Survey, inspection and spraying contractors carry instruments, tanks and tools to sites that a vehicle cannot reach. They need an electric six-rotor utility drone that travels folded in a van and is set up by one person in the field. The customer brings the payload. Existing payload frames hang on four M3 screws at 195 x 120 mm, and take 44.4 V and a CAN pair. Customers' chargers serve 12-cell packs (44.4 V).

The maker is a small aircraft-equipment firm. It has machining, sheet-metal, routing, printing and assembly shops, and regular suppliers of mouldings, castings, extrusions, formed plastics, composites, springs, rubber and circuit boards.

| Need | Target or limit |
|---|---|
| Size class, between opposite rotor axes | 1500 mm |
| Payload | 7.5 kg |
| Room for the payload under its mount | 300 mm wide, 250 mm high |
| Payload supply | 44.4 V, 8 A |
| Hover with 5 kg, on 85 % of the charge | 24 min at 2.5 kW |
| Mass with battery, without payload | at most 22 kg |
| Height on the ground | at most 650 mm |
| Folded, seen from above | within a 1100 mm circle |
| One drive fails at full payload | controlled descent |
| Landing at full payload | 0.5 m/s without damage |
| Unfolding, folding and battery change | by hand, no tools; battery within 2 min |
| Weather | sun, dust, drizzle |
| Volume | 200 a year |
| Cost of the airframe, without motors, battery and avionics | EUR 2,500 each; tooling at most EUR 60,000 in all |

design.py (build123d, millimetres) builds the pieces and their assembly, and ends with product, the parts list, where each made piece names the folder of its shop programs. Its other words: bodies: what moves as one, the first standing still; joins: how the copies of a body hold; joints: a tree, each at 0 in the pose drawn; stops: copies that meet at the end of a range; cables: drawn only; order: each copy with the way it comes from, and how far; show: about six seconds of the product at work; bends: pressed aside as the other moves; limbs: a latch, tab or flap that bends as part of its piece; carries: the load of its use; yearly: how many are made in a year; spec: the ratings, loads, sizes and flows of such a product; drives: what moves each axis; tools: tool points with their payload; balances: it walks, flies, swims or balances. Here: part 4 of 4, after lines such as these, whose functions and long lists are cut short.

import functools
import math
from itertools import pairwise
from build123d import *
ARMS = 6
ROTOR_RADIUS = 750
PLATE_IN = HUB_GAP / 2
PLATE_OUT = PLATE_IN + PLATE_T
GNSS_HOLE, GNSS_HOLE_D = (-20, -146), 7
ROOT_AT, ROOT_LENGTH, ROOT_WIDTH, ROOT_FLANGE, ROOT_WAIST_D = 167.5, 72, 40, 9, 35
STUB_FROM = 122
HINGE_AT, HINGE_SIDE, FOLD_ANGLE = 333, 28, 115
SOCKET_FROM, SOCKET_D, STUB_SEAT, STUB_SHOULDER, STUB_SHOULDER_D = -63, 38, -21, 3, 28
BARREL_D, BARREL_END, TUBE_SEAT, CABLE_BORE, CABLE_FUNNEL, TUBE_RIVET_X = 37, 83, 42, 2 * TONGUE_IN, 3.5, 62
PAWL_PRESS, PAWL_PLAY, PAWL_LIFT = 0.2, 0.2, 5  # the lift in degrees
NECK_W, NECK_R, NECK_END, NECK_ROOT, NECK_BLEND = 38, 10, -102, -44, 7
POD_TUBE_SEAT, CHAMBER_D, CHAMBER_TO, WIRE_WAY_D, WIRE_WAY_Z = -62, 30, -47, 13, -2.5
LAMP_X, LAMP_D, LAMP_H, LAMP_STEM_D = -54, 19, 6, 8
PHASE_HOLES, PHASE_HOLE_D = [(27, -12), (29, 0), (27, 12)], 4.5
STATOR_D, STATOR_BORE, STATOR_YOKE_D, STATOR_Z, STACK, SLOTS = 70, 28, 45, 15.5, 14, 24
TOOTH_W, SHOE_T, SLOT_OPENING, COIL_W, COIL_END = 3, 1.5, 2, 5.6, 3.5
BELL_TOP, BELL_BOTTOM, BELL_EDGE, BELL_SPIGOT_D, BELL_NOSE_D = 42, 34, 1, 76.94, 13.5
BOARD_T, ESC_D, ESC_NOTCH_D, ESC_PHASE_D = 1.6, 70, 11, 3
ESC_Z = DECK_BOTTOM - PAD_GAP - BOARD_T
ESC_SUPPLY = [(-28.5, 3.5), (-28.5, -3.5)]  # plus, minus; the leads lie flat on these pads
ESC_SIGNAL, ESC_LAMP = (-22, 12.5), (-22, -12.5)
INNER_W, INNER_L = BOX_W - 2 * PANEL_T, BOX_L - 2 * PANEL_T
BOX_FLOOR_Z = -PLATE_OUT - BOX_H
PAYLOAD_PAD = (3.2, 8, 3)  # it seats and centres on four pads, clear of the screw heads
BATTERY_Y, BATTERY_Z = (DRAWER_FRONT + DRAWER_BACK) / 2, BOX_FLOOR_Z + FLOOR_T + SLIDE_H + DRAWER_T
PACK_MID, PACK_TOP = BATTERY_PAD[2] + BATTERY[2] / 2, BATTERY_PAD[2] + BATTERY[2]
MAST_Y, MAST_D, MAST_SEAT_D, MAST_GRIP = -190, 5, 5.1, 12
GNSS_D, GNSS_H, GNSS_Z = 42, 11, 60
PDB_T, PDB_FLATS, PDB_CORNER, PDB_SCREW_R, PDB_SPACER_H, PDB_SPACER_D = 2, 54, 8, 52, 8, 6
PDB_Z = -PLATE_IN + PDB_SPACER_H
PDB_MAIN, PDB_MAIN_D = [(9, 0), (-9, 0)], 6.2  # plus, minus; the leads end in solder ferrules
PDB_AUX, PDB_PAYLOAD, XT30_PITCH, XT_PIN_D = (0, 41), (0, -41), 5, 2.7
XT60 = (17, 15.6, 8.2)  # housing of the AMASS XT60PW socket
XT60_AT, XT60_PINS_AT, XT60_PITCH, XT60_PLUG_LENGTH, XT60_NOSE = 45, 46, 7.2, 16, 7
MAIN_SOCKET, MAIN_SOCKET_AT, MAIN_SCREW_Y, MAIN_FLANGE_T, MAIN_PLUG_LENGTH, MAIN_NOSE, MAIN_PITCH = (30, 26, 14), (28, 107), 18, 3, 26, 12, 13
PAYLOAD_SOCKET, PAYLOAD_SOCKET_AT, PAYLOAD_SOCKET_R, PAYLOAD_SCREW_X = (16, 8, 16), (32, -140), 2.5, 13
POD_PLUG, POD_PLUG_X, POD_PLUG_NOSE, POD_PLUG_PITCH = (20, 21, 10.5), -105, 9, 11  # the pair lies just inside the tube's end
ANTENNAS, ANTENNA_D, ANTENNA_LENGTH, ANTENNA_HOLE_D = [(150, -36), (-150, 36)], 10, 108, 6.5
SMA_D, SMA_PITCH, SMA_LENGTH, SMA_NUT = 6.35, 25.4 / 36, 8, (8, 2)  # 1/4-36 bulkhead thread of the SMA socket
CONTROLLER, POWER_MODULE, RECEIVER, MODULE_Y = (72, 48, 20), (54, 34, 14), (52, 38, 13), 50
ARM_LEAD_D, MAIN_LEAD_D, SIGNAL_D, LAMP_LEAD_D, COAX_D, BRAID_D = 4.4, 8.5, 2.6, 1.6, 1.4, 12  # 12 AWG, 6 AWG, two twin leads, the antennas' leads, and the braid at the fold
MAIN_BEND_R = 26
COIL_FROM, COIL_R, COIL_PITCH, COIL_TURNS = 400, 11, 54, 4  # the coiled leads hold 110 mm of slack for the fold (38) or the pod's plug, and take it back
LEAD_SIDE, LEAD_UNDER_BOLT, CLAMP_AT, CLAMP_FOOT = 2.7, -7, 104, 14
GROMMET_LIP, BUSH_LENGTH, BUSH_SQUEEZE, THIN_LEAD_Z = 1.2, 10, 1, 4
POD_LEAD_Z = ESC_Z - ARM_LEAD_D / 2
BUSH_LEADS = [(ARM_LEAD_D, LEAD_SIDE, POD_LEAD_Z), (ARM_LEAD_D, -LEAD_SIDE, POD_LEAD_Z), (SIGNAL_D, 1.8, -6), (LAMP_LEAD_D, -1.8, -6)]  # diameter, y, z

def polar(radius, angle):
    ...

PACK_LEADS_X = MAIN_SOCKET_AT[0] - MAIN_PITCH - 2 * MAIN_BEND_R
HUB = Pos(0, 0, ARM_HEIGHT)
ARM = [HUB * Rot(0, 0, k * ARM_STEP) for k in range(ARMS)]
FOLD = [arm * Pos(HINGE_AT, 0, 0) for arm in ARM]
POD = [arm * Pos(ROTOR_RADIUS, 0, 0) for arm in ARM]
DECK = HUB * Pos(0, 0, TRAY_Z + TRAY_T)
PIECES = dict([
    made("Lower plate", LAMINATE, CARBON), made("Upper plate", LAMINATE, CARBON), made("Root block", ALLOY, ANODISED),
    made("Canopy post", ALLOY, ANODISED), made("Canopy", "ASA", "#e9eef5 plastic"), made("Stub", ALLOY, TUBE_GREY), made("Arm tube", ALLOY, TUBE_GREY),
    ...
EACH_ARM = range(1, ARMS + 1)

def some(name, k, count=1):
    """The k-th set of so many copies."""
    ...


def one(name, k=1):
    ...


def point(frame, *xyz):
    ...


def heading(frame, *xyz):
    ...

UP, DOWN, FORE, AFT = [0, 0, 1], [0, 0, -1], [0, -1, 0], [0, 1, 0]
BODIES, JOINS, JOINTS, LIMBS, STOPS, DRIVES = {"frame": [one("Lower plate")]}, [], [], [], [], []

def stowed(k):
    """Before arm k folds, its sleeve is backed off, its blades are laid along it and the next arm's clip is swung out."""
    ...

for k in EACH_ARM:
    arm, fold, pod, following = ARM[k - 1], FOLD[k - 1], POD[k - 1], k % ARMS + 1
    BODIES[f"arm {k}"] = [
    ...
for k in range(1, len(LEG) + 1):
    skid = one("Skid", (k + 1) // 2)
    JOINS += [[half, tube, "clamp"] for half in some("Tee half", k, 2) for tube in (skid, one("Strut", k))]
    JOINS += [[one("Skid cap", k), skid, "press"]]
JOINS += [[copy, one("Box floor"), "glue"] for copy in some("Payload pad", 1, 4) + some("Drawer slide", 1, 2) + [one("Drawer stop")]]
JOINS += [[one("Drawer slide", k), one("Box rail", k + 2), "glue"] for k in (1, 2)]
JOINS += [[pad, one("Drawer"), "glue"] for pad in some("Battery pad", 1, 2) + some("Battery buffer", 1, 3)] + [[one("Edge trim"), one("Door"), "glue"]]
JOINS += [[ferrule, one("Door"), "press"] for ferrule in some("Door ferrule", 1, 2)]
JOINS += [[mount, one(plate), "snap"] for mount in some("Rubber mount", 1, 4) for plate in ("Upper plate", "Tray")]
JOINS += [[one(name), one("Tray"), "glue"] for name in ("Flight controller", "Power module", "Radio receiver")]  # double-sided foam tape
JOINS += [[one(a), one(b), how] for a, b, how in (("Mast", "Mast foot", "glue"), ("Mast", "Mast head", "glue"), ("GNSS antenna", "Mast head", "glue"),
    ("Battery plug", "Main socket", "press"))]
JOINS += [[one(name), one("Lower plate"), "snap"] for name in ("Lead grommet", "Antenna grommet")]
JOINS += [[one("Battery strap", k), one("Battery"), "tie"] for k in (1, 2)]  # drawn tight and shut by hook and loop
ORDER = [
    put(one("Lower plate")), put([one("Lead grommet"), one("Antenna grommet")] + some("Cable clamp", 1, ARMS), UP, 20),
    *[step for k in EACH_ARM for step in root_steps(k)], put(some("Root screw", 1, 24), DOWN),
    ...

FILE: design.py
# ---- Electrics
# 44.4 V rail (50.4 V full): the battery, 400 A at most and cut off by its own board on a short, through the anti-spark plug and 6 AWG leads to the distribution board;
#   39 A in hover, 65 A with full payload, 288 A for a few seconds. No fuse is common to the motors, so a fault costs one rotor.
#   Each of the six XT60 sockets has a 60 A fuse, and feeds one speed controller (100 V, 100 A transistors) by two 12 AWG leads through stub, fold and tube,
#   and by the pod's XT90 plug. Over the fold the leads lie in a braided sleeve.
#   One XT30 socket feeds the power module through a 3 A fuse, the other the payload socket through a 10 A fuse.
# Motors 1 to 6: three phase leads each from the speed controller under them, which reads the rotor's position from the windings
#   and holds their current to 48 A by its shunt. There are no brakes or encoders.
# 12 V and 3.3 V rails, 0.3 A: made on each speed controller for its gate drivers, its processor and the navigation lamp.
#   The lamp's lead ends in a JST SH plug and the throttle lead in a larger JST GH plug, so the two can't be swapped.
# 5 V rail, 3 A: the power module feeds the flight controller, and through that the radio receiver and the GNSS antenna.
# Throttle: one twin lead from the flight controller to each speed controller, beside the supply leads. It carries two-way DShot:
#   speed, current, temperature and faults come back on it, and the flight controller sums the currents to count the charge.
# Payload: a CAN pair from the flight controller to the payload socket.
# Radio: a coaxial lead from the receiver to each of two antennas under the hub, one on each side of the box.
# Stop: disarming or the radio's kill switch ends the throttle pulses, and each controller stops without them.
#   The battery plug isolates everything; it stands outside the shut door, and goes in last and comes out first.
RED, DARK = "red rubber", "black rubber"


def run(body, frame, *stations):
    return [[body, point(frame, *place), heading(frame, *way)] for place, way in stations]


def cable(d, finish, *runs):
    return {"d": d, "finish": finish, "through": [station for part in runs for station in part]}


def bend(start, ahead, toward, radius, angle):
    """Stations on an arc that leaves a point in one direction and turns toward another."""
    ahead, toward = Vector(ahead), Vector(toward)
    return [(Vector(start) + (ahead * s + toward * (1 - c)) * radius, ahead * c + toward * s) for c, s in (polar(1, swept) for swept in range(0, angle + 1, 30))]


def coil(start_r, end_r, phase):
    """Stations on one lead's helix in the outer tube, which swells to its full radius over the first turn and narrows over the last."""
    def place(turns):
        edge = min(turns, COIL_TURNS - turns, 1)
        base = start_r if 2 * turns < COIL_TURNS else end_r
        return Vector(COIL_FROM + turns * COIL_PITCH, *polar(base + (COIL_R - base) * math.sin(edge * math.pi / 2), phase + 360 * turns))
    return [(place(n / 6), place(n / 6 + 0.01) - place(n / 6 - 0.01)) for n in range(1, 6 * COIL_TURNS)]


def through_arm(k, y, z, under_bolt, pin):
    """From the stub's mouth to a pin of the pod's socket."""
    ahead, socket = (1, 0, 0), ROTOR_RADIUS + POD_PLUG_X - POD_PLUG[0]
    return (run("frame", ARM[k - 1], ((STUB_FROM - 4, y, under_bolt), ahead), ((ROOT_AT - 15, y, under_bolt), ahead), ((HINGE_AT + SOCKET_FROM, y, z), ahead))
            + run(f"arm {k}", ARM[k - 1], ((HINGE_AT + TUBE_SEAT, y, z), ahead), ((HINGE_AT + TUBE_RIVET_X - 4, y, z), ahead),
                *coil(math.hypot(y, z), math.hypot(*pin), math.degrees(math.atan2(z, y))), ((socket, *pin), ahead)))


def arm_cables(k):
    arm, pod, body, ahead = ARM[k - 1], POD[k - 1], f"arm {k}", (1, 0, 0)
    plug, tail = (XT60_AT + XT60[0] + XT60_PLUG_LENGTH, PDB_Z + PDB_T + XT60[2] / 2), POD_PLUG_X + POD_PLUG[0]
    plus, minus, signal, lamp = [[((x, y, z), ahead) for x in (CHAMBER_TO - GROMMET_LIP, CHAMBER_TO + BUSH_LENGTH)] for _, y, z in BUSH_LEADS]
    for colour, side, bush, pad in zip((RED, DARK), (1, -1), (plus, minus), ESC_SUPPLY):
        pin = (side * POD_PLUG_PITCH / 2, 0)
        yield cable(ARM_LEAD_D, colour, run("frame", arm, ((plug[0], side * XT60_PITCH / 2, plug[1]), ahead), ((CLAMP_AT, side * LEAD_SIDE, LEAD_UNDER_BOLT), ahead)),
                    through_arm(k, side * LEAD_SIDE, 0, LEAD_UNDER_BOLT, pin))
        yield cable(ARM_LEAD_D, colour, run(body, pod, ((tail, *pin), ahead), *bush, ((*pad, POD_LEAD_Z), ahead)))
    side, lane, pin = (1 if k in (1, 2, 6) else -1), (0, 12, 12, 0, -12, -12)[k - 1], (0, POD_PLUG[2] / 4)
    port = run("frame", DECK, ((side * (CONTROLLER[0] / 2 - 1), lane, CONTROLLER[2] / 2), (side, 0, 0)), ((side * 62, 2 * lane, -12), (0, lane / 40, -1)))
    yield cable(SIGNAL_D, "white rubber", port, through_arm(k, 0, THIN_LEAD_Z, 6, pin))
    yield cable(SIGNAL_D, "white rubber", run(body, pod, ((tail, *pin), ahead), ((tail + 14, 0, -2), (1, 0, -0.4)), *signal,
        ((-27, 5, -9.5), (1, 0.8, -0.1)), ((*ESC_SIGNAL, ESC_Z - 2), (0.1, 0.2, 1))))
    yield cable(BRAID_D, "black fabric", run("frame", FOLD[k - 1], ((SOCKET_FROM, 0, 0), ahead)), run(body, FOLD[k - 1], ((TUBE_SEAT, 0, 0), ahead), ((TUBE_RIVET_X, 0, 0), ahead)))
    for x, y in PHASE_HOLES:
        yield cable(ARM_LEAD_D, DARK, run(body, pod, ((x, y, ESC_Z + BOARD_T), UP), ((x, y, STATOR_Z - COIL_END), UP)))
    yield cable(LAMP_LEAD_D, DARK, run(body, pod, ((LAMP_X - 2, 0, 5 - NECK_W / 2), UP), *lamp, ((-27, -5, -9.5), (1, -0.8, -0.1)), ((*ESC_LAMP, ESC_Z - 2), (0.1, -0.2, 1))))


def main_cables():
    """The pack's leads come out over the door and loop round into their plug; the socket's leads rise to the distribution board."""
    z, (x, y), r = -PLATE_OUT - MAIN_SOCKET[2] / 2, MAIN_SOCKET_AT, MAIN_BEND_R
    for colour, side, pad in zip((RED, DARK), (1, -1), PDB_MAIN):
        lane = x + side * MAIN_PITCH / 2
        loop = (lane - PACK_LEADS_X + side * MAIN_PITCH / 2) / 2
        yield cable(MAIN_LEAD_D, colour, run("frame", HUB, *bend((lane, y + MAIN_SOCKET[0] / 2 + MAIN_PLUG_LENGTH, z), AFT, (-1, 0, 0), loop, 180),
            *bend((lane - 2 * loop, INNER_L / 2, BATTERY_Z + PACK_TOP + r), FORE, DOWN, r, 90)))
        yield cable(MAIN_LEAD_D, colour, run("frame", HUB, ((lane, y - MAIN_SOCKET[0] / 2, z), FORE), *bend((pad[0], pad[1] + r, PDB_Z - r), FORE, UP, r, 90)))


def avionics_cables():
    end, mid = CONTROLLER[0] / 2 - 1, CONTROLLER[2] / 2
    (x, y), top = PAYLOAD_SOCKET_AT, PAYLOAD_SOCKET[2] - PLATE_OUT - MAIN_FLANGE_T
    for module, (length, _, height) in ((MODULE_Y, POWER_MODULE), (-MODULE_Y, RECEIVER)):
        lane = math.copysign(16, module)
        yield cable(3, DARK, run("frame", DECK, ((length / 2 - 1, module, height / 2), (1, 0, 0)), ((54, (module + lane) / 2, 9), (0, -module, 0)), ((end, lane, mid), (-1, 0, 0))))
    for colour, side in ((RED, -1), (DARK, 1)):
        yield cable(2, colour, run("frame", HUB, ((PDB_AUX[0] + side * XT30_PITCH / 2, PDB_AUX[1], PDB_Z + PDB_T), UP),
            ((-35, 32 - 2 * side, 12), (-1, 0, 0)), ((-60, 32 - 2 * side, 30), (0, 0.3, 1))),
                    run("frame", DECK, ((1 - POWER_MODULE[0] / 2, MODULE_Y - 2 * side, POWER_MODULE[2] / 2), (1, 0, 0))))
        yield cable(2.4, colour, run("frame", HUB, ((PDB_PAYLOAD[0] - side * XT30_PITCH / 2, PDB_PAYLOAD[1], PDB_Z + PDB_T), UP),
            ((6 - 2 * side, -64, 10), (0.4, -1, 0)), ((24 - 2 * side, -118, 10), (0.3, -1, 0)), ((x - 2 - side * XT30_PITCH / 2, y, top), DOWN)))
    yield cable(SIGNAL_D, "white rubber", run("frame", DECK, ((end, -6, mid), (1, 0, 0)), ((66, -12, -10), (0, -0.3, -1))),
                run("frame", HUB, ((44, -48, 14), (-0.6, -1, 0)), ((32, -116, 12), (0.1, -1, 0)), ((x + 5, y, top), DOWN)))
    for (x, y), side in zip(ANTENNAS, (1, -1)):
        yield cable(COAX_D, DARK, run("frame", HUB, ((x, y, SMA_LENGTH - PLATE_OUT), UP), ((side * 130, y, 4), (-side, 0, 0.1)), ((side * 80, 0.7 * y, 12), (-side, -0.1, 0.2)),
            ((side * 64, -18, 28), (0, -0.6, 1))), run("frame", DECK, ((side * (RECEIVER[0] / 2 - 1), -MODULE_Y - 8, RECEIVER[2] / 2), (-side, 0, 0))))
    yield cable(2.4, DARK,
                run("frame", HUB, ((-6, MAST_Y - 12, GNSS_Z), (0.3, 0.5, -1)), ((-6, MAST_Y - 3, 15), (-0.1, 0, -1)), ((-14, MAST_Y + 6, -20), (-0.2, 0.3, -1)),
                    ((GNSS_HOLE[0], GNSS_HOLE[1] - 14, -37), AFT), ((*GNSS_HOLE, -PLATE_IN), UP), ((-26, -110, 4), AFT), ((-45, -52, 8), (-0.4, 1, 0)), ((-58, -32, 30), UP)),
                run("frame", DECK, ((-end, -16, mid), (1, 0, 0))))


CABLES = [lead for k in EACH_ARM for lead in arm_cables(k)] + list(main_cables()) + list(avionics_cables())

SPIN = {f"rotor {k}": 1 if k % 2 else -1 for k in EACH_ARM}
PAYLOAD_KG, PEAK_THRUST = 7.5, 104

product = {
    "name": "Six-rotor utility drone, 1500 mm",
    "yearly": 200,
    "pieces": PIECES,
    "bodies": BODIES,
    "joins": JOINS,
    "joints": JOINTS,
    "stops": STOPS,
    "limbs": LIMBS,
    "bends": [[one("Stowing clip", k % ARMS + 1), one("Arm tube", k)] for k in EACH_ARM],
    "drives": DRIVES,
    "tools": [{"on": one("Box floor"), "at": point(HUB, 0, 0, BOX_FLOOR_Z - PAYLOAD_PAD[2]), "payload_kg": PAYLOAD_KG}],
    "balances": True,
    "cables": CABLES,
    "order": ORDER,
    "show": [
        {"move": {joint: 1440 * hand for joint, hand in SPIN.items()}, "seconds": 3.5, "steady": True},
        {"move": {f"pawl {k}": PAWL_LIFT for k in EACH_ARM}, "seconds": 0.2},
        {"move": {joint: value for k in EACH_ARM for joint, value in stowed(k).items()}, "seconds": 1.3},
        {"move": {joint: value for k in EACH_ARM for joint, value in ((f"pawl {k}", 0), (f"fold {k}", FOLD_ANGLE))}, "seconds": 1.7}],
    "carries": [{"on": some("Box rail", 2, 2), "newtons": round(9.81 * PAYLOAD_KG)}],
    # Power and endurance are those of a hover with 5 kg, on 85 percent of the charge.
    "spec": {"size": [None, None, 590], "grams": 16300, "volts": 44.4, "watts": 2500, "run_hours": 0.4,
             "loads": [{"on": one("Motor shaft"), "newtons": PEAK_THRUST, "way": UP, "at": point(POD[0], 0, 0, BELL_TOP)}]},
}
